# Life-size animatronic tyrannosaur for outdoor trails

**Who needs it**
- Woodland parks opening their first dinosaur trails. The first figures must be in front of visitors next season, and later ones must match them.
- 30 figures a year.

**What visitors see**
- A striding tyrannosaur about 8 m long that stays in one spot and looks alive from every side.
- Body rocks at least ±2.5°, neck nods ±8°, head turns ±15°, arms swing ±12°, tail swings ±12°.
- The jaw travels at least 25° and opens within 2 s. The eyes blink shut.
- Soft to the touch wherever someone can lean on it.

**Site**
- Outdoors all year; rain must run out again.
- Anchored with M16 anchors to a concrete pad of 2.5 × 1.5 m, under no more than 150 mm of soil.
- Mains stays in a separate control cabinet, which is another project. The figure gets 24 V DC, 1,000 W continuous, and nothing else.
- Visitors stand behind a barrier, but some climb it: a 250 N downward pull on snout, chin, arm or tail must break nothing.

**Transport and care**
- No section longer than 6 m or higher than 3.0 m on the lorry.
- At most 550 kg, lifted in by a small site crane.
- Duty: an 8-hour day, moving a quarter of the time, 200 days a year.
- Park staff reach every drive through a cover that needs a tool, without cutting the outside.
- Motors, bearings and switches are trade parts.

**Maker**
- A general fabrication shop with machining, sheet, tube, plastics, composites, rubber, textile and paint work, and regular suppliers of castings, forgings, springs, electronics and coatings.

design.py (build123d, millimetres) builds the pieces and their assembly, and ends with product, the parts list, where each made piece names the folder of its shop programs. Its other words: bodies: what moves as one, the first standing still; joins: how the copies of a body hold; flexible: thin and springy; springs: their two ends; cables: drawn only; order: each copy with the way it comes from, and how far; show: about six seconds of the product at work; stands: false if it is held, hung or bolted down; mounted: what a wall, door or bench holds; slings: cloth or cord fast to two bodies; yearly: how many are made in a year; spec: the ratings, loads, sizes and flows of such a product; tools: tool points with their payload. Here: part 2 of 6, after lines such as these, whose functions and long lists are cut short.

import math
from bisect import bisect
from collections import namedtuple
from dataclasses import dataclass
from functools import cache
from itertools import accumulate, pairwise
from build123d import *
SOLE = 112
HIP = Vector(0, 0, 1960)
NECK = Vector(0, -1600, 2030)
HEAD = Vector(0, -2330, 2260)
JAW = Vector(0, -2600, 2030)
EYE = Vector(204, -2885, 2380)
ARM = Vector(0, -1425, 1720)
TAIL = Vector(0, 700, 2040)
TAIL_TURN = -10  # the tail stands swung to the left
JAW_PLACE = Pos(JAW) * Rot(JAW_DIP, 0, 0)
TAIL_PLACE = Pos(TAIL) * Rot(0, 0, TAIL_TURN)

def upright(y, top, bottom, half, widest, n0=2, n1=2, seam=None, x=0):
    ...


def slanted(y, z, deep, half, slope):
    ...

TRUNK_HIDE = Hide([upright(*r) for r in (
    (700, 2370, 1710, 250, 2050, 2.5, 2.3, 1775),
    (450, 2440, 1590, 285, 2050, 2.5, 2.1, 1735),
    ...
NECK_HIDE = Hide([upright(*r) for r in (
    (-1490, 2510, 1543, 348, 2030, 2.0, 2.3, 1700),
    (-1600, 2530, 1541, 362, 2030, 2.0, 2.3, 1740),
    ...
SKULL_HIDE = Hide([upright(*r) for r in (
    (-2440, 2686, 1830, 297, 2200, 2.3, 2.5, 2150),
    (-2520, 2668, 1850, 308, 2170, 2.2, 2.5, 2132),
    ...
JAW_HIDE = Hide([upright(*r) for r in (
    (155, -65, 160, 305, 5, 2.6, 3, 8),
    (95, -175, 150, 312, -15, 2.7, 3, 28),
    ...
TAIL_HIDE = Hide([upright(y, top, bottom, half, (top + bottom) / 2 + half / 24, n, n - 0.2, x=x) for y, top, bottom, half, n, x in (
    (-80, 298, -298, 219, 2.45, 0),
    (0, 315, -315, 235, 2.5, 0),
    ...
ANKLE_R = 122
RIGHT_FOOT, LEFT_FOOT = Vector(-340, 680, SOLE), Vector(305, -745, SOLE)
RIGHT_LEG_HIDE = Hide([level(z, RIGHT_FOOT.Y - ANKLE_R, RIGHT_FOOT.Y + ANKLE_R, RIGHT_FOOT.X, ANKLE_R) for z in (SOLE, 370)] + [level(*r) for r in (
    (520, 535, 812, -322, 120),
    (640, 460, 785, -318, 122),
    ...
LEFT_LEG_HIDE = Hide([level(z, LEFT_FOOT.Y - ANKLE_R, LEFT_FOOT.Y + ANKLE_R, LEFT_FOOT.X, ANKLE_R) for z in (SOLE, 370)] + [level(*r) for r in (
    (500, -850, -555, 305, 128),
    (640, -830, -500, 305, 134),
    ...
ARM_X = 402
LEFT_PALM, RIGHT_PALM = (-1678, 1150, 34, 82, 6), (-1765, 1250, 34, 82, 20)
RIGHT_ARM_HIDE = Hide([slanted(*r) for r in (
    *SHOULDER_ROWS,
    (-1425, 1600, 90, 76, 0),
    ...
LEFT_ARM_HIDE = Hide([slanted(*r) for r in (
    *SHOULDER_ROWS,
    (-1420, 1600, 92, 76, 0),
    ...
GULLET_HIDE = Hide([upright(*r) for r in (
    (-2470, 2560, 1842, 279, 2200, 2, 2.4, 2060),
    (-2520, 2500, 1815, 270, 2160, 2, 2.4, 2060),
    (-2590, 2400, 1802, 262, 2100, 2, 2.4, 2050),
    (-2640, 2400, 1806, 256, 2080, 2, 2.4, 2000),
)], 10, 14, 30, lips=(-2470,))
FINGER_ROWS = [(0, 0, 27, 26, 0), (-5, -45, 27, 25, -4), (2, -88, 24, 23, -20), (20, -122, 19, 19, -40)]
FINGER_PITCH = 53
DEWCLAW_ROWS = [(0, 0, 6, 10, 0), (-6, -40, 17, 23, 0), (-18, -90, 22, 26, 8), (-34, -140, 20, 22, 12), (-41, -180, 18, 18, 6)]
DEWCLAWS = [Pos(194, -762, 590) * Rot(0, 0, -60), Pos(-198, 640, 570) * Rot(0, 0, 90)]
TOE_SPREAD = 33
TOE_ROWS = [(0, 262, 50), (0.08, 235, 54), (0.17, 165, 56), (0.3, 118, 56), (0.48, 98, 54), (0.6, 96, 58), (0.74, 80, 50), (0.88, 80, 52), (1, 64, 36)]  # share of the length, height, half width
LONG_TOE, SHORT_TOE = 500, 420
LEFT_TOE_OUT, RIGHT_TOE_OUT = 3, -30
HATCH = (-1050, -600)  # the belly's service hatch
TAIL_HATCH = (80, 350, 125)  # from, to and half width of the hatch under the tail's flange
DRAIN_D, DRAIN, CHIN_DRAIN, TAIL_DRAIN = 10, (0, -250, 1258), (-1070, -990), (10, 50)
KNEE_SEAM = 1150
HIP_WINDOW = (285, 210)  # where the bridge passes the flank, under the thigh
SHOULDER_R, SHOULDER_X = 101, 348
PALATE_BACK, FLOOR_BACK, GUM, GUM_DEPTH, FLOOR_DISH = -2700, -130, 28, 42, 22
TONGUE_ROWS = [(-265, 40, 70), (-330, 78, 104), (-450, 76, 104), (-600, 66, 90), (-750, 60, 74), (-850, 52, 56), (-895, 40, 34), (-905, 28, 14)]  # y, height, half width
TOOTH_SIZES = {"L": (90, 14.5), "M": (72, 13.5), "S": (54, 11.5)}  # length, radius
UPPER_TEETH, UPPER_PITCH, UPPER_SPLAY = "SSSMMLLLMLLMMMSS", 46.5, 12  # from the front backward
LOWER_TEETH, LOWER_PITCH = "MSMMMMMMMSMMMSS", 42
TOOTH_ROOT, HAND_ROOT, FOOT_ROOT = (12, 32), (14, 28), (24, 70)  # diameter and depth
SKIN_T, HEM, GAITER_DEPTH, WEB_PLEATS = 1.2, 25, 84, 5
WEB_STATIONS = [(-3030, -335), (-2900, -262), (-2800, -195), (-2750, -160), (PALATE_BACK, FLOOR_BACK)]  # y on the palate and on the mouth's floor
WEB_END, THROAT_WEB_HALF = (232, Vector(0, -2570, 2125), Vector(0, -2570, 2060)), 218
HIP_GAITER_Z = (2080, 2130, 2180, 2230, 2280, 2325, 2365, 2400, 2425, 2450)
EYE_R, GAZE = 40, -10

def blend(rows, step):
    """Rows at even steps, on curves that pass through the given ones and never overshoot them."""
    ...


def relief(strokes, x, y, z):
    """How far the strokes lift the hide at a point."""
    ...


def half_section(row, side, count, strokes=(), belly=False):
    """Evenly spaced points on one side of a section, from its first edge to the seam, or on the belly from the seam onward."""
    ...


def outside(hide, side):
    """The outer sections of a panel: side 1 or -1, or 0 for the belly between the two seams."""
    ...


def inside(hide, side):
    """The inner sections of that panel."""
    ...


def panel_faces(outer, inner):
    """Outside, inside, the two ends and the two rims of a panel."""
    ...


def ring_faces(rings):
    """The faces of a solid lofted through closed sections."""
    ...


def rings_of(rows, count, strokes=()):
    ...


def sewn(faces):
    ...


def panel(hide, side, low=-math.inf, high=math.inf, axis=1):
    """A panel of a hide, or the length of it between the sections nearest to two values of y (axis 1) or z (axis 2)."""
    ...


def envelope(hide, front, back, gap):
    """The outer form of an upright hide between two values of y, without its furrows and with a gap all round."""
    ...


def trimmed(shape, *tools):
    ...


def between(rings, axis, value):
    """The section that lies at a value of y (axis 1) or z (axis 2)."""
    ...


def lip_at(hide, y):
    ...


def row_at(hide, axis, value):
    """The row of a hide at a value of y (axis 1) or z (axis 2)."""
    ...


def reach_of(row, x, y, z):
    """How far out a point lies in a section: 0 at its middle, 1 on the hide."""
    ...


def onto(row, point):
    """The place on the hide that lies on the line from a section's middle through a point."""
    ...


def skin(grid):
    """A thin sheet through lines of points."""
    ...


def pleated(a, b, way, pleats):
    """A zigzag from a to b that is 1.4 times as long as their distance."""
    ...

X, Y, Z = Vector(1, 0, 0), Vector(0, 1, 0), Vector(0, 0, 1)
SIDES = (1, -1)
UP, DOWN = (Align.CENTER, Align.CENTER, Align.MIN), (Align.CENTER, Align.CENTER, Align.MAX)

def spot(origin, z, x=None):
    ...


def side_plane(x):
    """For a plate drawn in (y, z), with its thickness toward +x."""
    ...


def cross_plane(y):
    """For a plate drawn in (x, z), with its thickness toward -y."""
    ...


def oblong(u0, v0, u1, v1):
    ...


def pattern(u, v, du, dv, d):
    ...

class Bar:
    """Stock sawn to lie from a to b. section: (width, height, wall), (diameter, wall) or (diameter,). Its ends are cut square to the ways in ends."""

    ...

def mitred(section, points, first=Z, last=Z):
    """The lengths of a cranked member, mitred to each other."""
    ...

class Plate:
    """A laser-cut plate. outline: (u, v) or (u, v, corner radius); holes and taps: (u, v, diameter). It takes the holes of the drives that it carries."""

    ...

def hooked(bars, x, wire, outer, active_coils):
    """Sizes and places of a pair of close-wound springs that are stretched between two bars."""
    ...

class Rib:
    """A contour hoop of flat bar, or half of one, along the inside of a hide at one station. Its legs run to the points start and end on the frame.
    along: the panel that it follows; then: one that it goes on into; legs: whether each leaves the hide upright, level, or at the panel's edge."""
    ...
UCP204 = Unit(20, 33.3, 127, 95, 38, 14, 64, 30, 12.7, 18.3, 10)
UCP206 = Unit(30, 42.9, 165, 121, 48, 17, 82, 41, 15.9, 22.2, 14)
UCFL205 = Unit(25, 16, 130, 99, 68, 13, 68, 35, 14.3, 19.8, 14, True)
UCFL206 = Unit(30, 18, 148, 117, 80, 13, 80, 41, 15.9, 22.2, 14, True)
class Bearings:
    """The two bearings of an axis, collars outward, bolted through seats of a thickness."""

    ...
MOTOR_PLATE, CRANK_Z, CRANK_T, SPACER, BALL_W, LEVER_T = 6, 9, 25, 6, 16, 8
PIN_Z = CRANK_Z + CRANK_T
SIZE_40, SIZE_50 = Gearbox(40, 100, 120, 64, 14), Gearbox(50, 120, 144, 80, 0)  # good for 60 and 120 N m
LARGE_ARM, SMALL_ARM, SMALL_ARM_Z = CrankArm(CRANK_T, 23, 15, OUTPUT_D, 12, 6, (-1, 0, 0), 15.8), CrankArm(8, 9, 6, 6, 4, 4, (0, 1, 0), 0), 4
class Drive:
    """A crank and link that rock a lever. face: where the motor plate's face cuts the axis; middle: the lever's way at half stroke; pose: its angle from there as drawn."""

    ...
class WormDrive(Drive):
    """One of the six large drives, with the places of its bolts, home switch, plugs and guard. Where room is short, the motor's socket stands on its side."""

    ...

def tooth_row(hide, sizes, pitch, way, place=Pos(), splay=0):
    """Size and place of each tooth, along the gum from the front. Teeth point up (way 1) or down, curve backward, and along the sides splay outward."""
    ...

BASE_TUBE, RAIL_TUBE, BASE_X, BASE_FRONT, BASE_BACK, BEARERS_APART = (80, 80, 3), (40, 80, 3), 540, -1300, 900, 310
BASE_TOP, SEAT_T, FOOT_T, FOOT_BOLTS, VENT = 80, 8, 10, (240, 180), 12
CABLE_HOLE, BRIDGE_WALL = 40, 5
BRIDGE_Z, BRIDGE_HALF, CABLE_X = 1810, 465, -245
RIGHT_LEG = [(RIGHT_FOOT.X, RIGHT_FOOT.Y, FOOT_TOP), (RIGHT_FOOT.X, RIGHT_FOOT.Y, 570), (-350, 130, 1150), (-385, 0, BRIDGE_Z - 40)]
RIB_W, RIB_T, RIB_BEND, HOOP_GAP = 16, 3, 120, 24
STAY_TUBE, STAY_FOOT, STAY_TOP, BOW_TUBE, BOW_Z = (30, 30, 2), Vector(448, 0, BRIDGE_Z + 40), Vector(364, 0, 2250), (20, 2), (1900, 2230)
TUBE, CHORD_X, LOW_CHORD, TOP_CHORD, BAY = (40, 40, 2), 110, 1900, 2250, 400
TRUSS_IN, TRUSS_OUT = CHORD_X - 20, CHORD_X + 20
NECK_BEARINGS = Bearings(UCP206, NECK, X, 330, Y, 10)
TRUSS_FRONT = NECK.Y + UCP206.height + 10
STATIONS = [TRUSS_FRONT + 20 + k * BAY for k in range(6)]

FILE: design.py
TRUSS_POST = Bar(TUBE, (0, 0, LOW_CHORD + 20), (0, 0, TOP_CHORD - 20), copies=[Pos(s * CHORD_X, y, 0) for y in STATIONS[:-1] for s in SIDES])
TRUSS_TIE = Bar(TUBE, (-TRUSS_IN, 0, 0), (TRUSS_IN, 0, 0), across=Y, copies=[Pos(0, STATIONS[k], z) for z in (LOW_CHORD, TOP_CHORD) for k in (0, 1, 2, 4, 5)])
TRUSS_BRACE = Bar((20, 20, 1.5), (0, 50, LOW_CHORD + 20), (0, BAY - 50, TOP_CHORD - 20), (Z, Z),
                  copies=[*(Pos(s * CHORD_X, y, 0) for y in STATIONS[:4] for s in SIDES), *(Pos(s * CHORD_X, STATIONS[-1], 0) * Rot(0, 0, 180) for s in SIDES)])
HIP_CHEEK = Plate(8, [side_plane(TRUSS_OUT), side_plane(-TRUSS_OUT - 8)], [(-80, 1888), (85, 1888), (85, 2040), (40, 2040), (-80, 1970)], [(HIP.Y, HIP.Z, 45.4)])
NECK_PAD = Plate(10, [Pos(s * NECK_BEARINGS.apart / 2, TRUSS_FRONT, NECK.Z) * spot((0, 0, 0), -Y, X * s) for s in SIDES], oblong(-70, -88, 30, 88), pattern(0, 0, 0, UCP206.centres, 15))
# The figure is craned by a spreader on two M16 eye bolts (DIN 580), screwed through the back into sockets that are otherwise plugged.
LIFTING_Y, LIFTING_D, LIFTING_THREAD, LIFTING_FOOT, PLUG_HEAD = (STATIONS[2], STATIONS[4]), 25, 16, 15, 3
LIFTING_LUG = Plate(10, [Pos(0, y, TOP_CHORD + 20) * cross_plane(5) for y in LIFTING_Y],
                    [(s * u, v) for s in SIDES for u, v in [(80, 0), (80, 10), (24, 60), (LIFTING_D / 2, 60), (LIFTING_D / 2, LIFTING_FOOT - 2)][::s]])
LIFTING_SOCKETS = [Bar((LIFTING_D,), (0, y, TOP_CHORD + 20 + LIFTING_FOOT), (0, y, round(between(outside(TRUNK_HIDE, 1), 1, y)[0][2]) - PLUG_HEAD), end_thread=LIFTING_THREAD, tapped_ends=(1,))
                   for y in LIFTING_Y]
RIB_X = TRUSS_OUT + RIB_T / 2
TRUNK_RIBS = [Rib(TRUNK_HIDE, y, (RIB_X, TOP_CHORD - 14), (RIB_X, LOW_CHORD + 14), then=0) for y in (350, 160, -160, -400, -720, -1000, -1325)]
# Ahead of the thighs, where a hand or the wind meets the flank, struts on and under the chords prop each rib.
STRUT_T, TOP_STRUT_Z, LOW_STRUT_Z = 3, TOP_CHORD + 20 + RIB_W / 2, LOW_CHORD - 20 - RIB_W / 2


def struts(length, *levels):
    places = [p for z, ribs in levels for k in ribs for p in TRUNK_RIBS[k].strut_spots(z)]
    return Plate(STRUT_T, places, [(-length, -RIB_W / 2), (0, -RIB_W / 2, 6), (0, RIB_W / 2, 6), (-length, RIB_W / 2)])


SHORT_STRUT, LONG_STRUT = struts(280, (TOP_STRUT_Z, (3, 4, 5, 6)), (LOW_STRUT_Z, (3, 6))), struts(355, (LOW_STRUT_Z, (4, 5)))

DIP = Vector(0, -1, 0).rotate(Axis.X, 12)
BODY_DRIVE = WormDrive(HIP + X * (TRUSS_IN - PIN_Z), X, DIP, 600, 33, X.cross(DIP), -Y, 150, box=SIZE_50)
# The outrigger is as deep as the bridge, so that their flanges meet. A rib on each side of the gearbox stiffens the motor plate.
OUTRIGGER, OUTRIGGER_END = (60, 80, 4), -615
OUTRIGGER_X = BODY_DRIVE.centre.X - MOTOR_PLATE - 30
FRONT_OUTRIGGER = Bar(OUTRIGGER, (OUTRIGGER_X, -80, BRIDGE_Z), (OUTRIGGER_X, OUTRIGGER_END, BRIDGE_Z), holes=[((OUTRIGGER_X - 30, -100, BRIDGE_Z), X, VENT, 68)])
BODY_MOTOR_PLATE = Plate(MOTOR_PLATE, [side_plane(OUTRIGGER_X + 30)], [(OUTRIGGER_END, 1815), (OUTRIGGER_END, 1590), (-585, 1495), (-475, 1495), (-445, 1815)], drives=[BODY_DRIVE])
BODY_MOTOR_RIB = Plate(4, [Pos(OUTRIGGER_X + 30, BODY_DRIVE.centre.Y + s * (SIZE_50.long / 2 + 7), BRIDGE_Z - 40) * cross_plane(2) for s in SIDES], [(0, 0), (-52, 0), (-52, -30), (-14, -175), (0, -175)])
BODY_LUG = Plate(LEVER_T, [Pos(0, BODY_DRIVE.pin.Y, BODY_DRIVE.pin.Z) * side_plane(TRUSS_IN - LEVER_T)], [(-16, -20, 14), (16, -20, 14), (45, 78), (-45, 78)], [(0, 0, 12.2)])
# Two long tension springs pull the truss down behind the hips, and balance the weight of neck and head. Their lower bar lies in two plates that reach round under the bridge.
BODY_SPRING_X, BODY_SPRING_LOW, BODY_SPRING_TOP, BODY_BAR_HALF, REAR_OUTRIGGER_X = 175, (460, 1812), (436, 2286), 182, 119
SPRING_POST = Plate(6, [side_plane(TRUSS_OUT), side_plane(-TRUSS_OUT - 6)], [(395, 1886), (435, 1886), (435, 2220, 30), (462, 2250, 20), (462, 2312, 24), (395, 2312, 24)], [(*BODY_SPRING_TOP, 25.3)])
REAR_OUTRIGGER = Plate(6, [side_plane(s * REAR_OUTRIGGER_X - 3) for s in SIDES],
                       [(-70, BRIDGE_Z - 40), (-70, 1755), (90, 1705, 40), (486, 1788, 20), (486, 1838, 20), (80, BRIDGE_Z + 32), (80, BRIDGE_Z - 40, 2 * BRIDGE_WALL)], [(*BODY_SPRING_LOW, 25.3)])
BODY_SPRING_BAR = Bar((25,), X * -BODY_BAR_HALF, X * BODY_BAR_HALF, across=Y, copies=[Pos(0, *p) for p in (BODY_SPRING_LOW, BODY_SPRING_TOP)], end_thread=8)
BODY_SPRING, BODY_SPRINGS = hooked(BODY_SPRING_BAR, BODY_SPRING_X, wire=10, outer=70, active_coils=26)
# Trunk and neck are in balance at half stroke, where a link can be taken off. If one breaks they only swing about that pose; rubber buffers,
# 1.5 and 3.5 degrees past their travel, bear them while a spring is changed.
BUFFER_D, BUFFER_T, BODY_CATCH_Y, NECK_CATCH_Z = 30, 10, -500, 2121
BODY_CATCH = Bar((40, 40, 2.5), (OUTRIGGER_X - 30, BODY_CATCH_Y, BRIDGE_Z), (-TRUSS_OUT, BODY_CATCH_Y, BRIDGE_Z), across=Y)
NECK_CATCH = Bar(TUBE, (TRUSS_IN, STATIONS[0], NECK_CATCH_Z), (5, STATIONS[0], NECK_CATCH_Z), across=Y)

CHEEK_X = 20
BUFFERS = [Pos(-CHORD_X, BODY_CATCH_Y, BRIDGE_Z + 20), spot((CHEEK_X + LEVER_T / 2, STATIONS[0], NECK_CATCH_Z - 20), -Z)]
NECK_DRIVE = WormDrive(NECK + X * (CHEEK_X + LEVER_T - PIN_Z), X, Y, 350, 65, -Z, Y, 150, box=SIZE_50)
ARM_DRIVE = WormDrive(ARM + X * NECK_DRIVE.centre.X, X, -Z, 120, 33, Y, Y, 50)
CHEST_MOTOR_PLATE = Plate(MOTOR_PLATE, [side_plane(NECK_DRIVE.centre.X - MOTOR_PLATE)],
                          [(TRUSS_FRONT, LOW_CHORD - 20), (TRUSS_FRONT, 1855), (-1350, 1815, 30), (-1305, 1660), (-1240, 1548), (-1092, 1548), (-1092, LOW_CHORD - 20)], drives=[NECK_DRIVE, ARM_DRIVE])
# The links run beside that plate; a gusset under the right chord and one under the second tie take the moment that this gives.
CHEST_GUSSET = Plate(4, [spot((NECK_DRIVE.centre.X - MOTOR_PLATE * (s < 0), y, LOW_CHORD - 20), Y * s, X * s) for s, y in ((-1, -1322), (1, STATIONS[1] - 2))], [(0, 0), (112, 0), (112, 12), (12, 125), (0, 125)])

# ---------------------------------------------------------------- arms
ARM_BEARINGS = Bearings(UCP204, ARM, X, 2 * CHORD_X, Z, 8)
ARM_PAD_Z = ARM.Z + UCP204.height
ARM_HANGER = Bar(TUBE, (0, ARM.Y, ARM_PAD_Z + 8), (0, ARM.Y, LOW_CHORD - 20), copies=[Pos(s * CHORD_X, 0, 0) for s in SIDES])
ARM_PAD = Plate(8, [Pos(s * CHORD_X, ARM.Y, ARM_PAD_Z) for s in SIDES], oblong(-26, -66, 26, 66), pattern(0, 0, 0, UCP204.centres, 11))
ARM_BOLTS, SLEEVE_X, SLEEVE_D, SLEEVE_BORE = (185, 215), 168, 26.9, 20.5  # the sleeve is DN20 heavy pipe
SLEEVE_LENGTH = ARM_X + 15 - SLEEVE_X
ARM_SHAFT = Bar((20,), ARM - X * 250, ARM + X * 250, across=Y, holes=[(ARM + (s * x, 0, -10), Z, 6.2, 24) for s in SIDES for x in ARM_BOLTS])  # bright bar h9
ARM_LEVER = Plate(LEVER_T, [Pos(ARM) * side_plane(CHEEK_X)], [(-26, 24, 20), (-17, -ARM_DRIVE.lever - 19, 15), (17, -ARM_DRIVE.lever - 19, 15), (26, 24, 20)], [(0, 0, 20.3), (0, -ARM_DRIVE.lever, 12.2)])
CORE_TUBE, CORE_BEND, SADDLE_D, SADDLE_DROP = (25, 3), 75, 27, 7
LEFT_CORE = [complex(ARM.Y, ARM.Z - SADDLE_DROP), complex(ARM.Y, 1400), complex(-1640, 1234)]
RIGHT_CORE = [complex(ARM.Y, ARM.Z - SADDLE_DROP), complex(ARM.Y, 1402), complex(-1690, 1330)]


def at_row(y, z, deep, half, slope):
    return Pos(0, y, z) * Rot(-slope, 0, 0)


def tip_of(rows):
    return at_row(*rows[-1]) * Rot(0, 180, 0)


FINGERS = [Pos(s * ARM_X + k * FINGER_PITCH, 0, 0) * at_row(*palm) for s, palm in zip(SIDES, (LEFT_PALM, RIGHT_PALM)) for k in (-1, 0, 1)]
LEFT_TOES, RIGHT_TOES = ([Pos(foot) * Rot(0, 0, out + k * TOE_SPREAD) for k in (-1, 0, 1)] for foot, out in ((LEFT_FOOT, LEFT_TOE_OUT), (RIGHT_FOOT, RIGHT_TOE_OUT)))
HAND_CLAWS, CLAW_Z = [*(p * tip_of(FINGER_ROWS) for p in FINGERS), *(p * tip_of(DEWCLAW_ROWS) for p in DEWCLAWS)], 31

# ---------------------------------------------------------------- neck
NECK_POST_Y, HEAD_POST_Y, NECK_SPRING_Z, NECK_SPRING_X, NECK_ANCHOR_Y, NECK_BAR_D = -1650, -2230, 2335, 67, -1022, 20
YOKE_LOW, YOKE_TOP, HEAD_LEVER_Z, HEAD_LUG_Z = 2130, 2450, 2200, 2390
HEAD_DRIVE = WormDrive(Vector(0, HEAD.Y, HEAD_LEVER_Z + LEVER_T - PIN_Z), Z, X, 180, 65, Y, Y, 100, side_socket=False)
CHEEK_HOLES = [(NECK.Y, NECK.Z, 35.4), (NECK_POST_Y, NECK_SPRING_Z, NECK_BAR_D + 0.3)]
CHEEK_FRONT = [(-1626, 2360, 20), (-1674, 2360, 20), (-1674, 1988, 10)]
NECK_LEVER = Plate(LEVER_T, [side_plane(CHEEK_X)], [*CHEEK_FRONT, (-1570, 1988), (NECK_DRIVE.pin.Y + 20, 2012, 15), (NECK_DRIVE.pin.Y + 20, 2048, 15), (-1595, 2075, 40)],
                   [*CHEEK_HOLES, (NECK_DRIVE.pin.Y, NECK.Z, 12.2)])
NECK_CHEEK = Plate(LEVER_T, [side_plane(-CHEEK_X - LEVER_T)], [*CHEEK_FRONT, (-1560, 1988, 25), (-1560, 2065, 25)], CHEEK_HOLES)
NECK_POST = Bar(TUBE, (0, NECK_POST_Y, 2000), (0, NECK_POST_Y, 2315))
HEAD_POST = Bar(TUBE, (0, HEAD_POST_Y, YOKE_LOW), (0, HEAD_POST_Y, YOKE_TOP))
NECK_BEAM_Z, NECK_STAY_Z = HEAD_DRIVE.centre.Z - MOTOR_PLATE / 2, (2285, 2420)
NECK_BEAM = Bar(TUBE, (0, NECK_POST_Y - 20, NECK_BEAM_Z), (0, HEAD_POST_Y + 20, NECK_BEAM_Z))
NECK_STAY = Bar(TUBE, (0, NECK_POST_Y - 20, NECK_STAY_Z[0]), (0, HEAD_POST_Y + 20, NECK_STAY_Z[1]), (Y, Y))
HEAD_MOTOR_PLATE = Plate(MOTOR_PLATE, [Pos(0, 0, HEAD_DRIVE.centre.Z - MOTOR_PLATE)], [(20, -2150), (220, -2142), (220, -1976), (125, -1976), (20, -2030)], [(72, -2085, 60)], drives=[HEAD_DRIVE])
HEAD_BEARINGS = Bearings(UCFL205, Vector(0, HEAD.Y, (YOKE_LOW + YOKE_TOP) / 2), Z, YOKE_TOP - YOKE_LOW + 2 * (8 + UCFL205.height), Y, 8)
HEAD_YOKE = Plate(8, [Pos(0, HEAD.Y, z) for z in (YOKE_LOW - 8, YOKE_TOP)],
                  [(26, 126), (-26, 126), (-72, 25, 15), (-72, -32, 15), (-17, -32), (-17, 17, 16), (17, 17, 16), (17, -32), (72, -32, 15), (72, 25, 15)], pattern(0, 0, UCFL205.centres, 0, 15))
# Two long tension springs balance the neck.
SPRING_LUG = Plate(8, [Pos(s * CHORD_X, NECK_ANCHOR_Y, 0) * side_plane(-4) for s in SIDES],
                   [(-95, TOP_CHORD + 20), (5, TOP_CHORD + 20), (5, TOP_CHORD + 42, 10), (24, NECK_SPRING_Z - 15, 20), (24, NECK_SPRING_Z + 24, 20), (-18, NECK_SPRING_Z + 24, 20)],
                   [(0, NECK_SPRING_Z, NECK_BAR_D + 0.3)])
NECK_SPRING_BAR = Bar((NECK_BAR_D,), (-122, 0, NECK_SPRING_Z), (122, 0, NECK_SPRING_Z), across=Y, copies=[Pos(0, y, 0) for y in (NECK_ANCHOR_Y, NECK_POST_Y)], end_thread=8)
NECK_SPRING, NECK_SPRINGS = hooked(NECK_SPRING_BAR, NECK_SPRING_X, wire=8, outer=64, active_coils=44)
SPRING_KEEPER = Plate(4, [p * end for bar, first in ((BODY_SPRING_BAR, 0), (NECK_SPRING_BAR, 1)) for p in bar.places[first:] for end in (Rot(180, 0, 0), Pos(0, 0, bar.length))],
                      [(*p, 8) for p in oblong(-21, -21, 21, 21)], [(0, 0, 9)])  # bolted to the bars' free ends
BEAM_SIDE = 20 + RIB_T / 2
NECK_RIBS = [Rib(NECK_HIDE, y, (BEAM_SIDE, top), (BEAM_SIDE, low), then=0) for y, top, low in ((-1760, 2298, 2182), (-1950, 2345, 2182), (-2185, 2403, 2182))]
# A cross strut, on the beam or under it, props each pair of ribs.
NECK_STRUTS = [Plate(STRUT_T, [tip], [(*p, 6) for p in oblong(-2 * tip.position.X, -RIB_W / 2, 0, RIB_W / 2)])
               for tip, _ in (rib.strut_spots(NECK_BEAM_Z + s * (20 + RIB_W / 2)) for rib, s in zip(NECK_RIBS, (1, 1, -1)))]

# ---------------------------------------------------------------- skull, jaw and eyes
CAGE, SKULL_POST_Y, RIDGE_Z, RAIL_Z, NOSE_Y, NOSE_Z = (20, 20, 1.5), -2510, 2330, 2250, -3570, 2010
DEEP_CAGE, RAIL_X, NOSE_X = (20, 30, 1.5), 118, 75
JAW_BEARINGS = Bearings(UCP204, JAW, X, 156, Z, 6)
JAW_SEAT_Z = JAW.Z + UCP204.height
LUG_REACH = SKULL_POST_Y + 20 - HEAD.Y
HEAD_LEVER = Plate(LEVER_T, [Pos(0, HEAD.Y, HEAD_LEVER_Z)],
                   [(-16, LUG_REACH), (16, LUG_REACH), (32, -34, 30), (HEAD_DRIVE.lever + 19, -17, 15), (HEAD_DRIVE.lever + 19, 17, 15), (-32, 32, 25)], [(0, 0, 30.4), (HEAD_DRIVE.lever, 0, 12.2)])
HEAD_LUG = Plate(LEVER_T, [Pos(0, HEAD.Y, HEAD_LUG_Z)], [(-16, LUG_REACH), (16, LUG_REACH), (32, 32, 25), (-32, 32, 25)], [(0, 0, 30.4)])
SKULL_POST = Bar((40, 40, 3), (0, SKULL_POST_Y, JAW_SEAT_Z + 6), (0, SKULL_POST_Y, 2415))
JAW_SEAT = Plate(6, [Pos(0, JAW.Y, JAW_SEAT_Z)], [(28, 116), (-28, 116), (-98, 70), (-98, -66), (-56, -66), (-56, 46), (56, 46), (56, -66), (98, -66), (98, 70)], pattern(0, 0, JAW_BEARINGS.apart, UCP204.centres, 11))
SKULL_CROSS = Bar((20, 20, 2), (-RAIL_X - 12, SKULL_POST_Y - 30, RAIL_Z), (RAIL_X + 12, SKULL_POST_Y - 30, RAIL_Z), across=Y)
LEFT_SKULL_RAIL, RIGHT_SKULL_RAIL = (Bar(CAGE, (s * RAIL_X, SKULL_POST_Y - 40, RAIL_Z), (s * NOSE_X, NOSE_Y + 10, NOSE_Z), (Y, Y)) for s in SIDES)
NOSE_CROSS = Bar(CAGE, (-NOSE_X - 12, NOSE_Y, NOSE_Z), (NOSE_X + 12, NOSE_Y, NOSE_Z), across=Y)
RIDGE = [(0, SKULL_POST_Y - 20, RIDGE_Z), (0, -3080, RIDGE_Z), (0, NOSE_Y, 2140), (0, NOSE_Y, NOSE_Z + 10)]
SKULL_RIDGE, NOSE_RIDGE, NOSE_POST = mitred(DEEP_CAGE, RIDGE, Y, Z)
JAW_OPEN, JAW_SHUT = 10, -20
JAW_DRIVE = WormDrive(JAW + X * (10 + MOTOR_PLATE), X, Z, 150, 40, -Y, -Y, 100, pose=-(JAW_OPEN + JAW_SHUT) / 2, side_socket=False)
MOTOR_SLOT = [(JAW_DRIVE.centre.Y + y, z) for y, z in ((-17, 2122), (-17, 2170), (17, 2170), (17, 2122))]  # the motor's shaft comes up through it
JAW_MOTOR_PLATE = Plate(MOTOR_PLATE, [side_plane(10)], [(-2935, 2122), *MOTOR_SLOT, (-2785, 2122), (-2770, RIDGE_Z + 9), (-2865, RIDGE_Z + 9), (-2935, 2225)], [(-2838, 2262, 50)], drives=[JAW_DRIVE])
JAW_CHEEK_X, JAW_RAIL_Z, CHIN_Y = JAW_DRIVE.centre.X + PIN_Z - LEVER_T, -62, -1010
JAW_PIN = (JAW_PLACE.inverse() * Pos(JAW_DRIVE.pin)).position
JAW_ARM = [(-170, JAW_RAIL_Z + 14), (-170, JAW_RAIL_Z - 6), (-40, JAW_RAIL_Z - 6, 15), (28, -18, 20)]
JAW_LEVER = Plate(LEVER_T, [JAW_PLACE * side_plane(JAW_CHEEK_X)], [*JAW_ARM, (34, 4, 10), (JAW_PIN.Y + 25, JAW_PIN.Z + 1, 14), (JAW_PIN.Y + 1, JAW_PIN.Z + 25, 14), (-50, -14, 30)],
                  [(0, 0, 25.4), (JAW_PIN.Y, JAW_PIN.Z, 12.2)])
JAW_CHEEK = Plate(LEVER_T, [JAW_PLACE * side_plane(-JAW_CHEEK_X - LEVER_T)], [*JAW_ARM, (20, 22, 15), (-12, 24, 15), (-50, -14, 30)], [(0, 0, 25.4)])
JAW_RAIL = Bar(DEEP_CAGE, (0, -70, JAW_RAIL_Z), (0, CHIN_Y + 10, JAW_RAIL_Z), copies=[JAW_PLACE * Pos(s * (JAW_CHEEK_X - 10), 0, 0) for s in SIDES])
CHIN_BAR = Bar(CAGE, (-80, CHIN_Y, JAW_RAIL_Z), (80, CHIN_Y, JAW_RAIL_Z), across=Y, copies=[JAW_PLACE])
JAW_RIBS = [Rib(JAW_HIDE, y, (JAW_CHEEK_X - 20 - RIB_T / 2, JAW_RAIL_Z + 5), (JAW_CHEEK_X, JAW_RAIL_Z), legs=("upright", "level"), place=JAW_PLACE) for y in (-340, -720)]


def skull_rib(y):
    share = (y - SKULL_POST_Y + 40) / (NOSE_Y + 50 - SKULL_POST_Y)
    ridge = RIDGE_Z + min(y - RIDGE[1][1], 0) * NOSE_RIDGE.way.Z / NOSE_RIDGE.way.Y
    return Rib(SKULL_HIDE, y, (10 + RIB_T / 2, ridge - 4), (RAIL_X + (NOSE_X - RAIL_X) * share + 10.4, RAIL_Z + (NOSE_Z - RAIL_Z) * share), legs=("upright", "level"))


SKULL_RIBS = [skull_rib(y) for y in (-2750, -3040, -3450)]
GULLET_RIB = Rib(GULLET_HIDE, -2626, (98.7, JAW_SEAT_Z + 3), (-98.7, JAW_SEAT_Z + 3), along=0, legs=("edge", "edge"), pair=False)
UPPER_ROW = tooth_row(SKULL_HIDE, UPPER_TEETH, UPPER_PITCH, -1, splay=UPPER_SPLAY)
LOWER_ROW = tooth_row(JAW_HIDE, LOWER_TEETH, LOWER_PITCH, 1, JAW_PLACE)

BROW_HALF, EYE_PLATE_T, LID_SHAFT_D, LID_LINK, LID_MOTOR_SCREWS = 150, 4, 6, 70, (33, 18)
EYE_SPIGOT, EYE_BUSH, BUSH_END, LID_SHIM = 16, (8, LID_SHAFT_D + 0.1, 4), EYE_R - 12, 0.5
BROW_BAR = Bar(CAGE, (-BROW_HALF, EYE.Y, RIDGE_Z + 25), (BROW_HALF, EYE.Y, RIDGE_Z + 25), across=Y)
EYE_PLATE = Plate(EYE_PLATE_T, [Pos(0, EYE.Y, EYE.Z) * side_plane(x) for x in (BROW_HALF, -BROW_HALF - EYE_PLATE_T)], [(-16, -39), (16, -39), (16, 16, 12), (-16, 16, 12)], [(0, 0, EYE_SPIGOT + 0.3)])
LID_DRIVE = Drive(Vector(-66, EYE.Y, EYE.Z), X, Z, 20, 10.2, Y, Y, 10, pose=-30, link=LID_LINK)
LID_DRIVE.plug = LID_DRIVE.motor * spot((65, 0, -15.5), X)
LID_DRIVE.screws = [LID_DRIVE.motor * Pos(u, v, 0) for u, v, _ in pattern(7.5, 0, *LID_MOTOR_SCREWS, 0)]
LID_DRIVE.holes, LID_DRIVE.taps = [(LID_DRIVE.motor, 8), *((p, 3.4) for p in LID_DRIVE.screws)], []
LID_MOTOR_PLATE = Plate(3, [side_plane(LID_DRIVE.centre.X - 3)], [(EYE.Y + 10, 2347), (-2780, 2378), (-2780, 2416), (-2840, 2416), (EYE.Y + 10, 2366)], drives=[LID_DRIVE])
LID_SHAFT = Bar((LID_SHAFT_D,), (-EYE.X - EYE_R, EYE.Y, EYE.Z), (EYE.X + EYE_R, EYE.Y, EYE.Z), across=Y)  # bright bar h9
LID_PIN_D, LID_PIN_LENGTH, LID_PIN_THREAD, LID_PIN_HEAD_D, LID_PIN_HEAD_H = 5.5, 4, 6, 8.5, 2.4  # shoulder screw DIN 923 M4 x 4
LID_LINK_HOLE = LID_PIN_D + 0.25
LID_LINK_PLATE = Plate(3, [LID_DRIVE.pins[0] * Pos(0, 0, SMALL_ARM_Z + SMALL_ARM.thickness + 0.2)], [(*p, 6) for p in oblong(-7, -7, LID_LINK + 7, 7)], [(0, 0, LID_LINK_HOLE), (LID_LINK, 0, LID_LINK_HOLE)])
LID_LEVER_SPOT = spot((LID_DRIVE.centre.X, EYE.Y, EYE.Z), X, Z.rotate(Axis.X, -30))


def eye_spots(elevation):
    """On both eyes, z outward and x raised so far above the line of sight."""
    return [spot((s * EYE.X, EYE.Y, EYE.Z), X * s, (-Y).rotate(Axis.X, -GAZE - elevation)) for s in SIDES]


# ---------------------------------------------------------------- tail
TAIL_LEVER_WAY = Vector(1, -1, 0).normalized()
TAIL_DRIVE = WormDrive(Vector(0, TAIL.Y, TOP_CHORD - 20 - MOTOR_PLATE), -Z, TAIL_LEVER_WAY, 240, 65, TAIL_LEVER_WAY.cross(Z), -Y, 120, pose=-TAIL_TURN)
TAIL_MOTOR_PLATE = Plate(MOTOR_PLATE, [Pos(0, 0, TAIL_DRIVE.centre.Z)], [(-CHORD_X, 255), (-30, 255), (CHORD_X, 320), (CHORD_X, 412), (-CHORD_X, 412)], drives=[TAIL_DRIVE])
TAIL_BEARINGS = Bearings(UCFL206, Vector(0, TAIL.Y, (LOW_CHORD + TOP_CHORD) / 2), Z, TOP_CHORD - LOW_CHORD - 40 + 2 * UCFL206.height, Y, 8)
YOKE_ROOT = STATIONS[-1] - 12 - TAIL.Y
TAIL_YOKE = Plate(8, [Pos(0, TAIL.Y, z) for z in (LOW_CHORD + 20, TOP_CHORD - 28)],
                  [(-84, YOKE_ROOT), (84, YOKE_ROOT), (84, 36, 25), (20, 36), (20, -20, 19), (-20, -20, 19), (-20, 36), (-84, 36, 25)], [*pattern(0, 0, UCFL206.centres, 0, 15), (0, -120, 90)])
TAIL_LEVER_Z, FLANGE_Y, FLANGE_T, FLANGE_Z, FLANGE_BOLTS = TAIL_DRIVE.centre.Z - PIN_Z - TAIL.Z, 110, 10, 66, 150
TAIL_PIN = TAIL_LEVER_WAY * TAIL_DRIVE.lever
TAIL_LEVER = Plate(LEVER_T, [TAIL_PLACE * Pos(0, 0, TAIL_LEVER_Z)], [(48, FLANGE_Y), (-48, FLANGE_Y), (-36, -16, 25), (TAIL_PIN.X + 1, TAIL_PIN.Y - 26, 15), (TAIL_PIN.X + 26, TAIL_PIN.Y - 1, 15), (42, 10, 30)],
                   [(0, 0, 35.4), (TAIL_PIN.X, TAIL_PIN.Y, 12.2)])
TAIL_LUG = Plate(LEVER_T, [TAIL_PLACE * Pos(0, 0, -26)], [(48, FLANGE_Y), (-48, FLANGE_Y), (-34, -36, 25), (34, -36, 25)], [(0, 0, 35.4)])
TAIL_FLANGE = Plate(FLANGE_T, [TAIL_PLACE * Pos(0, 0, FLANGE_Z) * cross_plane(FLANGE_Y + k * FLANGE_T) for k in (1, 2)], [(*p, 20) for p in oblong(-100, -100, 100, 100)], pattern(0, 0, FLANGE_BOLTS, FLANGE_BOLTS, 13.5))
FLANGE_SPOTS = [TAIL_FLANGE.places[1] * Pos(u, v, 0) for u, v, _ in TAIL_FLANGE.holes]
SPINE = [Vector(0, FLANGE_Y + 2 * FLANGE_T, FLANGE_Z), Vector(175, 1000, -18), Vector(402, 1800, -57), Vector(678, 2600, -90), Vector(899, 3150, -81)]
SPINE_TUBES, SPLICE_T = [(80, 80, 4), (60, 60, 4), (50, 50, 4), (30, 30, 2.5)], 6
SPINE_BARS = [Bar(tube, a + Y * (SPLICE_T if k else 0), b, (Y, Y), copies=[TAIL_PLACE]) for k, (tube, (a, b)) in enumerate(zip(SPINE_TUBES, pairwise(SPINE)))]
SPLICES = [Plate(SPLICE_T, [TAIL_PLACE * Pos(p) * cross_plane(SPLICE_T)], oblong(-h, -h, h, h)) for p, h in zip(SPINE[1:], (45, 36, 30))]


def tail_rib(y):
    """A whole hoop, whose two ends come down to lap on the spine's sides."""
    k = bisect([p.Y for p in SPINE], y) - 1
    way = SPINE_BARS[k].way
    middle = SPINE[k + 1] + way * ((y - SPINE[k + 1].Y) / way.Y)
    (wide, high, wall), face = SPINE_TUBES[k], (X - way * way.X).normalized()
    half = lambda s: max(wide / 2 - RIB_W / 2 * face.Y - s * face.Z * z for z in (-4, high / 2 - 2 * wall)) / face.X + RIB_T / 2
    return Rib(TAIL_HIDE, y, *((middle.X + s * half(s), middle.Z - 4) for s in SIDES), then=-1, place=TAIL_PLACE, pair=False)


TAIL_RIBS = [tail_rib(y) for y in (200, 880, 1250, 1680, 2100, 2520)]

DRIVES = [BODY_DRIVE, NECK_DRIVE, HEAD_DRIVE, JAW_DRIVE, ARM_DRIVE, TAIL_DRIVE]

# ---------------------------------------------------------------- junction box and base socket
# The junction box hangs lid down over the belly hatch, on an arm that is welded into the outrigger.
BOX, BOX_WALL, BOX_LID, LID_SCREW_IN = (240, 160, 70), 4, 5, 8
BOARD, BOARD_SCREWS, BOARD_Z, BOARD_T = (200, 120), (190, 110), 12, 1.6
BOX_SCREWS, BOX_AT = (150, 80), Vector(-35, -870, BRIDGE_Z - 40 + OUTRIGGER[2])
BOX_PLACE = spot(BOX_AT - Z * 4, -Z, -X)
BOX_ARM = Bar(STAY_TUBE, (OUTRIGGER_X, OUTRIGGER_END + 40, BOX_AT.Z + 15), (OUTRIGGER_X, BOX_AT.Y - 25, BOX_AT.Z + 15))
BOX_PLATE = Plate(4, [BOX_PLACE * Pos(0, 0, -4)], oblong(-88, -52, 88, 52), [(20, 0, 70)], pattern(0, 0, *BOX_SCREWS, 4))
BOARD_HOLES = [*pattern(0, 0, *BOARD_SCREWS, 3.2), *pattern(0, 0, 0, BOARD_SCREWS[1], 3.2)]
GLAND_Z, INLET_PITCH, INLET_THREADS, INLET_CABLES = 48, 38, (25, 25, 16), (15, 15, 8)  # supply, returns, switch lines
GLANDS = [spot((26 * k, BOX[1] / 2, GLAND_Z), Y, Z) for k in range(-3, 4)]
INLET_GLANDS = [spot((BOX[0] / 2, INLET_PITCH * k, GLAND_Z), X, Z) for k in (-1, 0, 1)]
# The middles of the board's plugs: supply, returns and switch lines; then, from the foot of each gland, motor and home switch
SUPPLY_PLUG, RETURN_PLUG, SIGNAL_PLUG = (78, -44), (0, -42), (92, 37)
MOTOR_PLUG, SWITCH_PLUG = (-4.5, 21), (-8, 44.25)
SUPPLY_PEGS = [(SUPPLY_PLUG[0] + 3.18, SUPPLY_PLUG[1] + s * 10.87, 3) for s in SIDES]  # locating pegs of the Mega-Fit 2 x 3 header
SWITCH_GLANDS = [Pos(SWITCH_PLUG[0], 0, -22) * p for p in GLANDS]
ALL_GLANDS = [*((16, p) for p in GLANDS), *zip(INLET_THREADS, INLET_GLANDS), *((12, p) for p in SWITCH_GLANDS)]
# The base socket sits in the side of a sealed box behind the right heel, clear of the soil; the cables leave by glands underneath.
INLET_BOX, INLET_BOX_SCREWS, SOCKET_Z, SOCKET_SCREWS, SOCKET_HOLE = (140, 100, 70), (90, 56), SOLE + 210, 38, 37
REAR_BEARER = Vector(RIGHT_FOOT.X, RIGHT_FOOT.Y + BEARERS_APART / 2, 40)
INLET_PLACE = spot((REAR_BEARER.X + 60, REAR_BEARER.Y + 30, SOCKET_Z), Y, -X)
SOCKET_PLATE = Plate(4, [INLET_PLACE * Pos(0, 0, -4)], [(-56, BASE_TOP - SOCKET_Z), (56, BASE_TOP - SOCKET_Z), (56, 40, 10), (-56, 40, 10)], taps=pattern(0, 0, *INLET_BOX_SCREWS, 4))
OUTLET_GLANDS = [spot((INLET_PITCH * k, -INLET_BOX[1] / 2, GLAND_Z), -Y, Z) for k in (-1, 1, 0)]
SOCKET_SPOT = spot((-INLET_BOX[0] / 2, 0, INLET_BOX[2] / 2), -X, Z)
SOCKET_SCREW_SPOTS = [SOCKET_SPOT * Pos(u, v, 0) for u, v, _ in pattern(0, 0, SOCKET_SCREWS, SOCKET_SCREWS, 0)]
GROMMETS = [spot((RIGHT_FOOT.X, RIGHT_FOOT.Y, BASE_TOP), -Z), spot((RIGHT_LEG[-1][0], 0, BRIDGE_Z - 40 + BRIDGE_WALL), Z), spot((CABLE_X, -80, BRIDGE_Z), -Y),
            *(spot(REAR_BEARER + Y * (s * 40), Y * s) for s in SIDES)]
# Cable ties go round a tube and the cables beside it; their corners are (x, z).
TRUSS_BAND = [(-TRUSS_OUT, LOW_CHORD - 20), (-TRUSS_IN, LOW_CHORD - 20), (-15, LOW_CHORD + 24), (-15, LOW_CHORD + 32), (-84, LOW_CHORD + 32), (-TRUSS_OUT, LOW_CHORD + 20)]
NECK_BAND = [(-20, NECK_BEAM_Z - 20), (20, NECK_BEAM_Z - 20), (20, NECK_BEAM_Z + 20), (-58, 2245), (-86, 2245), (-86, 2237)]
# The hatches under belly and tail are screwed to the hoops through flanged bushes, so that it takes a key to reach the drives.
HATCH_SCREW, BUSH_D, BUSH_LENGTH, BUSH_FLANGE, BUSH_FLOOR = 5, 16, 26, (40, 2.5), 6
BELLY_BUSHES = [*TRUNK_RIBS[4].tap_near(200), *TRUNK_RIBS[5].tap_near(150)]  # where a key passes the left thigh
TAIL_BUSHES = [p for x in (50, -25) for p in TAIL_RIBS[0].tap_near(x)]


# ---------------------------------------------------------------- pieces: the hide


def other_side(shape):
    return shape.mirror(Plane.YZ)


@cache
def make_left_flank():
    with BuildPart() as openings:
        with BuildSketch(Plane.YZ.offset(150)):
            with Locations((HIP.Y, BRIDGE_Z - 40)):
                Rectangle(*HIP_WINDOW)
            with Locations((ARM.Y, ARM.Z)):
                RegularPolygon(SLEEVE_D / 2 + 6, 12)
        extrude(amount=400)
        with BuildSketch(Plane.YZ.offset(SHOULDER_X)):  # the armpit, in which the arm swings
            with Locations((ARM.Y, ARM.Z)):
                Polygon(*(Vector(SHOULDER_R, 0).rotate(Axis.Z, a) for a in range(15, 166, 10)), (-165, -240), (165, -240), align=None)
        extrude(amount=200)
        with BuildSketch(Plane.XY.offset(TOP_CHORD)):
            with Locations(*((0, y) for y in LIFTING_Y)):
                RegularPolygon(LIFTING_D / 2, 12, rotation=15)
        extrude(amount=400)
    return trimmed(panel(TRUNK_HIDE, 1), *openings.solids())


def make_right_flank():
    return other_side(make_left_flank())


def belly_blank():
    """It drains at its lowest point."""
    return panel(TRUNK_HIDE, 0, low=HATCH[1]), [spot(DRAIN, -Z)], DRAIN_D, 35


def make_belly():
    return with_sockets(*belly_blank())


def bush_holes(bushes):
    return [p * Pos(0, 0, BUSH_LENGTH) for p in bushes], BUSH_D, 35


def hatch_blank():
    return panel(TRUNK_HIDE, 0, *HATCH), *bush_holes(BELLY_BUSHES)


def make_belly_hatch():
    return with_sockets(*hatch_blank())


def make_chest():
    return panel(TRUNK_HIDE, 0, high=HATCH[0])


@cache
def make_left_neck():
    return panel(NECK_HIDE, 1)


def make_right_neck():
    return other_side(make_left_neck())


def make_throat():
    return panel(NECK_HIDE, 0)


@cache
def make_left_head():
    with BuildPart() as socket:
        with BuildSketch(Plane.YZ.offset(BROW_HALF)):
            with Locations((EYE.Y, EYE.Z)):
                RegularPolygon(EYE_R + 8, 24)
        extrude(amount=200)
    return trimmed(panel(SKULL_HIDE, 1), socket.part)


def make_right_head():
    return other_side(make_left_head())


def make_gullet():
    return panel(GULLET_HIDE, 0)


def keel_slot(front, back):
    """A drain, half of which is moulded into the lower edge of each side."""
    with BuildPart() as slot:
        with BuildSketch(Plane.XY.offset(-100)):
            Polygon((0, front), (DRAIN_D / 2, front + 5), (DRAIN_D / 2, back - 5), (0, back), (-DRAIN_D / 2, back - 5), (-DRAIN_D / 2, front + 5), align=None)
        extrude(amount=-300)
    return slot.part


@cache
def make_left_jaw():
    throat = (JAW_PLACE * Rot(JAW_OPEN + 1, 0, 0)).inverse() * envelope(NECK_HIDE, -2600, -2150, 5)
    return trimmed(panel(JAW_HIDE, 1), throat, keel_slot(*CHIN_DRAIN))


def make_right_jaw():
    return other_side(make_left_jaw())


def tail_window():
    """It widens outward, so that the hatch seats in it."""
    front, back, half = TAIL_HATCH
    with BuildPart() as window:
        with BuildSketch(Plane.XY.offset(-120)):
            with Locations((row_at(TAIL_HIDE, 1, TAIL_RIBS[0].station).x, (front + back) / 2)):
                Rectangle(2 * half - 20, back - front - 20)
        extrude(amount=-220, taper=-4)
    return window.part


def make_left_tail():
    return trimmed(panel(TAIL_HIDE, 1), tail_window(), keel_slot(*TAIL_DRAIN))


def make_right_tail():
    return trimmed(panel(TAIL_HIDE, -1), tail_window(), keel_slot(*TAIL_DRAIN))

def tail_hatch_blank():
    """The way to the bolts of the transport flange, and forward to the tail's drive."""
    def underside(wall):
        return [left[3:] + right[-2:2:-1] for left, right in zip(wall(TAIL_HIDE, 1), wall(TAIL_HIDE, -1))]

    shared = {ring[0][1] for ring in outside(TAIL_HIDE, 1)} & {ring[0][1] for ring in inside(TAIL_HIDE, 1)}
    end = min(y for y in shared if y > TAIL_HATCH[1] + 20)
    trough = sewn(panel_faces(*([ring for ring in underside(wall) if ring[0][1] <= end] for wall in (outside, inside))))
    return (trough & tail_window()).solid(), *bush_holes([TAIL_PLACE.inverse() * p for p in TAIL_BUSHES])


def make_tail_hatch():
    return with_sockets(*tail_hatch_blank())


def leg_panel(hide, side, **limits):
    """The thigh lies against the trunk, which rocks behind it. The leading leg leaves room for the chest to dip."""
    trunk = envelope(TRUNK_HIDE, -1150, 520, 7)
    leg = trimmed(panel(hide, side, axis=2, **limits), trunk)
    return trimmed(leg, trunk.rotate(Axis(HIP, X), 2.4)) if hide is LEFT_LEG_HIDE else leg


def make_left_leg_outer():
    return leg_panel(LEFT_LEG_HIDE, 1)


def make_left_inner_thigh():
    return leg_panel(LEFT_LEG_HIDE, -1, low=KNEE_SEAM)


def make_left_inner_shin():
    return panel(LEFT_LEG_HIDE, -1, high=KNEE_SEAM, axis=2)


def make_right_leg_outer():
    return leg_panel(RIGHT_LEG_HIDE, -1)


def make_right_inner_thigh():
    return leg_panel(RIGHT_LEG_HIDE, 1, low=KNEE_SEAM)


def make_right_inner_shin():
    return panel(RIGHT_LEG_HIDE, 1, high=KNEE_SEAM, axis=2)


def arm_core(corners, d, wall=None):
    with BuildPart() as core:
        with BuildLine(Plane.YZ) as path:
            FilletPolyline(*((p.real, p.imag) for p in corners), radius=CORE_BEND)
        with BuildSketch(Plane((0, corners[0].real, corners[0].imag), x_dir=Y, z_dir=-Z)):
            if wall:
                Circle(d / 2)
                Circle(d / 2 - wall, mode=Mode.SUBTRACT)
            else:
                RegularPolygon(d / 2, 6, major_radius=False, rotation=30)
        sweep(path=path.line)
        if wall:  # a saddle for the sleeve
            with Locations(spot(ARM, X, Z)):
                Cylinder(SADDLE_D / 2, 2 * d, mode=Mode.SUBTRACT)
    return core.part


def arm_half(hide, corners, side, inner):
    """Solid foam with a groove that grips the core."""
    flesh = sewn(ring_faces([half_section(r, side, hide.count, hide.folds) for r in blend(hide.rows, hide.step)]))
    groove = arm_core([corners[0] + 1.5j, *corners[1:]], CORE_TUBE[0] - 1)
    with BuildPart() as half:
        add(flesh)
        add(groove, mode=Mode.SUBTRACT)
        with BuildSketch(Plane.YZ):
            with Locations((ARM.Y, ARM.Z)):
                RegularPolygon(SLEEVE_D / 2, 12)
        extrude(amount=100 if inner else 15, both=True, mode=Mode.SUBTRACT)
        if inner:  # flat toward the armpit
            with BuildSketch(Plane.XZ):
                flat = ARM_X - SHOULDER_X - 4
                Polygon(*[(side * x, z) for x, z in ((flat, 1850), (flat, 1670), (90, 1560), (90, 1850))][::side], align=None)
            extrude(amount=2000, mode=Mode.SUBTRACT)
    return half.part


def make_left_arm_outer():
    return arm_half(LEFT_ARM_HIDE, LEFT_CORE, 1, False)


def make_left_arm_inner():
    return arm_half(LEFT_ARM_HIDE, LEFT_CORE, -1, True)


def make_right_arm_outer():
    return arm_half(RIGHT_ARM_HIDE, RIGHT_CORE, -1, False)


def make_right_arm_inner():
    return arm_half(RIGHT_ARM_HIDE, RIGHT_CORE, 1, True)


def with_sockets(blank, sockets, d, depth):
    """A moulding with its drilled holes, which mostly take the roots of teeth and claws."""
    with BuildPart() as piece:
        add(blank)
        with Locations(*(p * Pos(0, 0, -depth) for p in sockets)):
            Cylinder(d / 2, depth + 7, align=UP, mode=Mode.SUBTRACT)
            Cone(0, d / 2, 0.3 * d, align=DOWN, mode=Mode.SUBTRACT)
    return piece.part


def digit_blank(rows):
    return sewn(ring_faces(rings_of(blend([slanted(*r) for r in rows], 14), 9))), [tip_of(rows)], *HAND_ROOT


def make_finger():
    return with_sockets(*digit_blank(FINGER_ROWS))


def make_dewclaw():
    return with_sockets(*digit_blank(DEWCLAW_ROWS))


def toe_blank(length):
    """The three toes of a foot close up round the ankle. A row of plates runs along the top of each."""
    root = ANKLE_R - 12
    rows = [upright(-root - share * (length - root), high, 0, half, 28, 2.2, 3) for share, high, half in TOE_ROWS]
    flesh = sewn(ring_faces(rings_of(blend(rows, 9), 14, [(46, 8, 45, [(0, r.y0, r.z0) for r in rows[1:-1]])])))
    with BuildPart() as toe:
        add(flesh)
        with BuildSketch(Plane.XY.offset(-10)):
            Polygon((0, 0), *(Vector(0, -2 * length).rotate(Axis.Z, s * TOE_SPREAD / 2) for s in (-1, 1)), align=None)
            RegularPolygon(ANKLE_R - 1, 60, rotation=3, mode=Mode.SUBTRACT)
        extrude(amount=400, mode=Mode.INTERSECT)
    return toe.part, [claw_spot(length)], *FOOT_ROOT


def claw_spot(length):
    return spot((0, -length, CLAW_Z), -Y, -X)


def make_long_toe():
    return with_sockets(*toe_blank(LONG_TOE))


def make_short_toe():
    return with_sockets(*toe_blank(SHORT_TOE))


def mouth_lining(hide, back, vault, way):
    """A gum all round, pressed between the lips, and a vault that rises (way 1) or sinks between the gums."""
    lips = [lip_at(hide, back), *(ring[-1] for ring in inside(hide, 1) if ring[-1][1] < back - 10 and ring[-1][0] > 20)]
    front, rings = lips[-1][1], []
    for x, y, z in lips:
        x += 2
        gum = min(GUM + 2, x / 2)
        rise = vault * max(min((y - front - 45) / 120, (back - y) / (6 * vault), 1), 0)
        half = [(x - gum * 1.4, rise), (x - gum, 0), (x, 0), (x - 1, GUM_DEPTH - 1), (x - gum * 0.75, max(rise + 12, GUM_DEPTH))]
        rings.append([(u, y, z + way * v) for u, v in half + [(-u, v) for u, v in half[::-1]]])
    faces = [t for a, b in pairwise(rings) for k in range(len(a)) for t in ((a[k - 1], a[k], b[k]), (a[k - 1], b[k], b[k - 1]))]
    return sewn([rings[0][::-1], *faces, rings[-1]])


def palate_blank():
    """It ends short of the snout's tip, where the skull drains."""
    return mouth_lining(SKULL_HIDE, PALATE_BACK, 55, 1), [p for _, p in UPPER_ROW], *TOOTH_ROOT


def make_palate():
    return with_sockets(*palate_blank())


def mouth_floor_blank():
    return mouth_lining(JAW_HIDE, FLOOR_BACK, FLOOR_DISH, -1), [p for _, p in tooth_row(JAW_HIDE, LOWER_TEETH, LOWER_PITCH, 1)], *TOOTH_ROOT


def make_mouth_floor():
    return with_sockets(*mouth_floor_blank())


def make_tongue():
    rows = blend([upright(y, high, 0, half, 0.4 * high, 2.4, 4) for y, high, half in TONGUE_ROWS], 20)
    rings = rings_of(rows, 14, [(26, -9, 0, [(0, y, high) for y, high, _ in TONGUE_ROWS[1:-1]])])
    return sewn(ring_faces([[(x, y, z + lip_at(JAW_HIDE, y)[2] - FLOOR_DISH - 1.5) for x, y, z in ring] for ring in rings]))


# ---------------------------------------------------------------- pieces: the skin over the joints


def on_floor(y, below=0):
    """The middle of the open jaw's gums."""
    return (JAW_PLACE * Pos(0, y, lip_at(JAW_HIDE, y)[2] - below)).position


def on_palate(y, above=0):
    return Vector(0, y, lip_at(SKULL_HIDE, y)[2] + above)


@cache
def make_cheek_web():
    """It follows the left gums, and its pleats fan out from the corner of the mouth. The full gape pulls them flat."""
    spans = [(min(lip_at(SKULL_HIDE, top)[0], lip_at(JAW_HIDE, low)[0]) - 2, on_palate(top), on_floor(low)) for top, low in WEB_STATIONS]
    return skin([[p + X * x for p in (top - X * HEM, *pleated(top, low, -X, WEB_PLEATS), low - X * HEM)] for x, top, low in (*spans, WEB_END)])


def make_right_cheek_web():
    return other_side(make_cheek_web())


def make_throat_web():
    """It closes the back of the mouth between the cheek webs. Its hems lie on the rear faces of palate and floor."""
    top, low = on_palate(PALATE_BACK), on_floor(FLOOR_BACK)
    line = [on_palate(PALATE_BACK, HEM), *pleated(top, low, X.cross(low - top).normalized(), 2), on_floor(FLOOR_BACK, HEM)]
    return skin([[p + X * (s * THROAT_WEB_HALF) for p in line] for s in SIDES])


def gaiter(outer, inner, lip, way, origin=Vector(), whole=True):
    """A fold tucked under the lip of the outer hide, with one hem on each hide. It shuts the gap, and rolls 120 either way as they slide. Its ends leave a drain at the keel."""
    def gaps(depth):
        y = lip + way * depth
        wall = [Vector(p) for p in between(inside(outer, 1), 1, y) + (between(inside(outer, 0), 1, y)[1:5] if whole else [])]
        wall = [a + (b - a) * share for a, b in pairwise(wall) for share in (0, 0.5)] + [wall[-1] + (wall[-2] - wall[-1]).normalized() * DRAIN_D / 2]
        wall = [Vector(-p.X, p.Y, p.Z) for p in wall[:0:-1]] + wall
        row = row_at(inner, 1, min(max(y - origin.Y, min(r.y0 for r in inner.rows)), max(r.y0 for r in inner.rows)))
        under = [origin + onto(row, Vector(p.X, row.y0, p.Z - origin.Z)) for p in wall]
        return [(Vector(p.X + q.X, 2 * y, p.Z + q.Z) / 2, Vector(p.X - q.X, 0, p.Z - q.Z) / 2) for p, q in zip(wall, under)]

    grid = []
    for (mouth, _), (hem, half), (fold, _) in zip(gaps(1), gaps(HEM), gaps(GAITER_DEPTH)):
        leg = lambda s: [mouth + half * s, hem + half * s, fold + half.normalized() * (2.5 * s)]
        grid.append([*leg(1), fold + (fold - hem).normalized() * 2.5, *leg(-1)[::-1]])
    return skin(grid)


def make_shoulder_gaiter():
    return gaiter(TRUNK_HIDE, NECK_HIDE, NECK.Y, 1)


def make_nape_gaiter():
    return gaiter(SKULL_HIDE, NECK_HIDE, SKULL_HIDE.lips[0], -1, whole=False)


def make_tail_gaiter():
    """Its inner hem is glued on site, once the tail is bolted on."""
    return gaiter(TRUNK_HIDE, TAIL_HIDE, TAIL.Y, -1, TAIL)


def hip_gaiter(hide, side):
    """It lies in the crease between flank and thigh, and leads the rain over the thigh's top edge. Its pleats take up the 27 that the flank moves there."""
    def raised(hide, row, point):
        p = onto(row, point)
        return p + X * (side * relief(hide.folds, *p))

    on_flank = lambda p: raised(TRUNK_HIDE, row_at(TRUNK_HIDE, 1, p.Y), p)
    on_thigh = lambda p: raised(hide, row_at(hide, 2, p.Z), p)
    edges = []
    for z in HIP_GAITER_Z:
        clear = [Vector(p) for p in half_section(row_at(hide, 2, z), side, 120) if reach_of(row_at(TRUNK_HIDE, 1, p[1]), *p) > 1]
        edges.append((clear[0], clear[-1]))
    crease, grid = [front for front, _ in edges] + [on_thigh(sum(edges[-1], Vector()) / 2)] + [back for _, back in edges[::-1]], []
    for p in crease:
        away = Vector(0, p.Y - HIP.Y + 100, p.Z - HIP_GAITER_Z[0]).normalized()
        up, down = (on_flank(p + away * 10) - on_flank(p)).normalized(), (on_thigh(p + X * (side * 10) - away * 5) - on_thigh(p)).normalized()
        flank, thigh = [on_flank(p + up * d) for d in (30 + HEM, 30)], [on_thigh(p + down * d) for d in (30, 30 + HEM)]
        out = (thigh[0] - flank[1]).cross(X.cross(away)).normalized()
        grid.append([flank[0], *pleated(flank[1], thigh[0], out * math.copysign(1, out.X * side), 3), thigh[1]])
    return skin(grid)


def make_left_hip_gaiter():
    return hip_gaiter(LEFT_LEG_HIDE, 1)


def make_right_hip_gaiter():
    return hip_gaiter(RIGHT_LEG_HIDE, -1)


# ---------------------------------------------------------------- pieces: teeth, claws and eyes


@cache
def fang(length, radius, curl, slim=0.8, root=TOOTH_ROOT):
    """A tooth or claw: it stands on z = 0 over its root and curves toward +y."""
    with BuildPart() as piece:
        for share, size in ((0, 1), (0.35, 0.9), (0.7, 0.56), (1, 0.1)):
            with BuildSketch(Plane((0, curl * share ** 2, length * share))):
                Ellipse(radius * size * slim, radius * size)
        loft()
        Cylinder(root[0] / 2 - 0.1, root[1] - 1, align=DOWN)
        chamfer(piece.edges().sort_by(Axis.Z)[0], 0.8)
    return piece.part


def make_long_tooth():
    return fang(*TOOTH_SIZES["L"], 22)
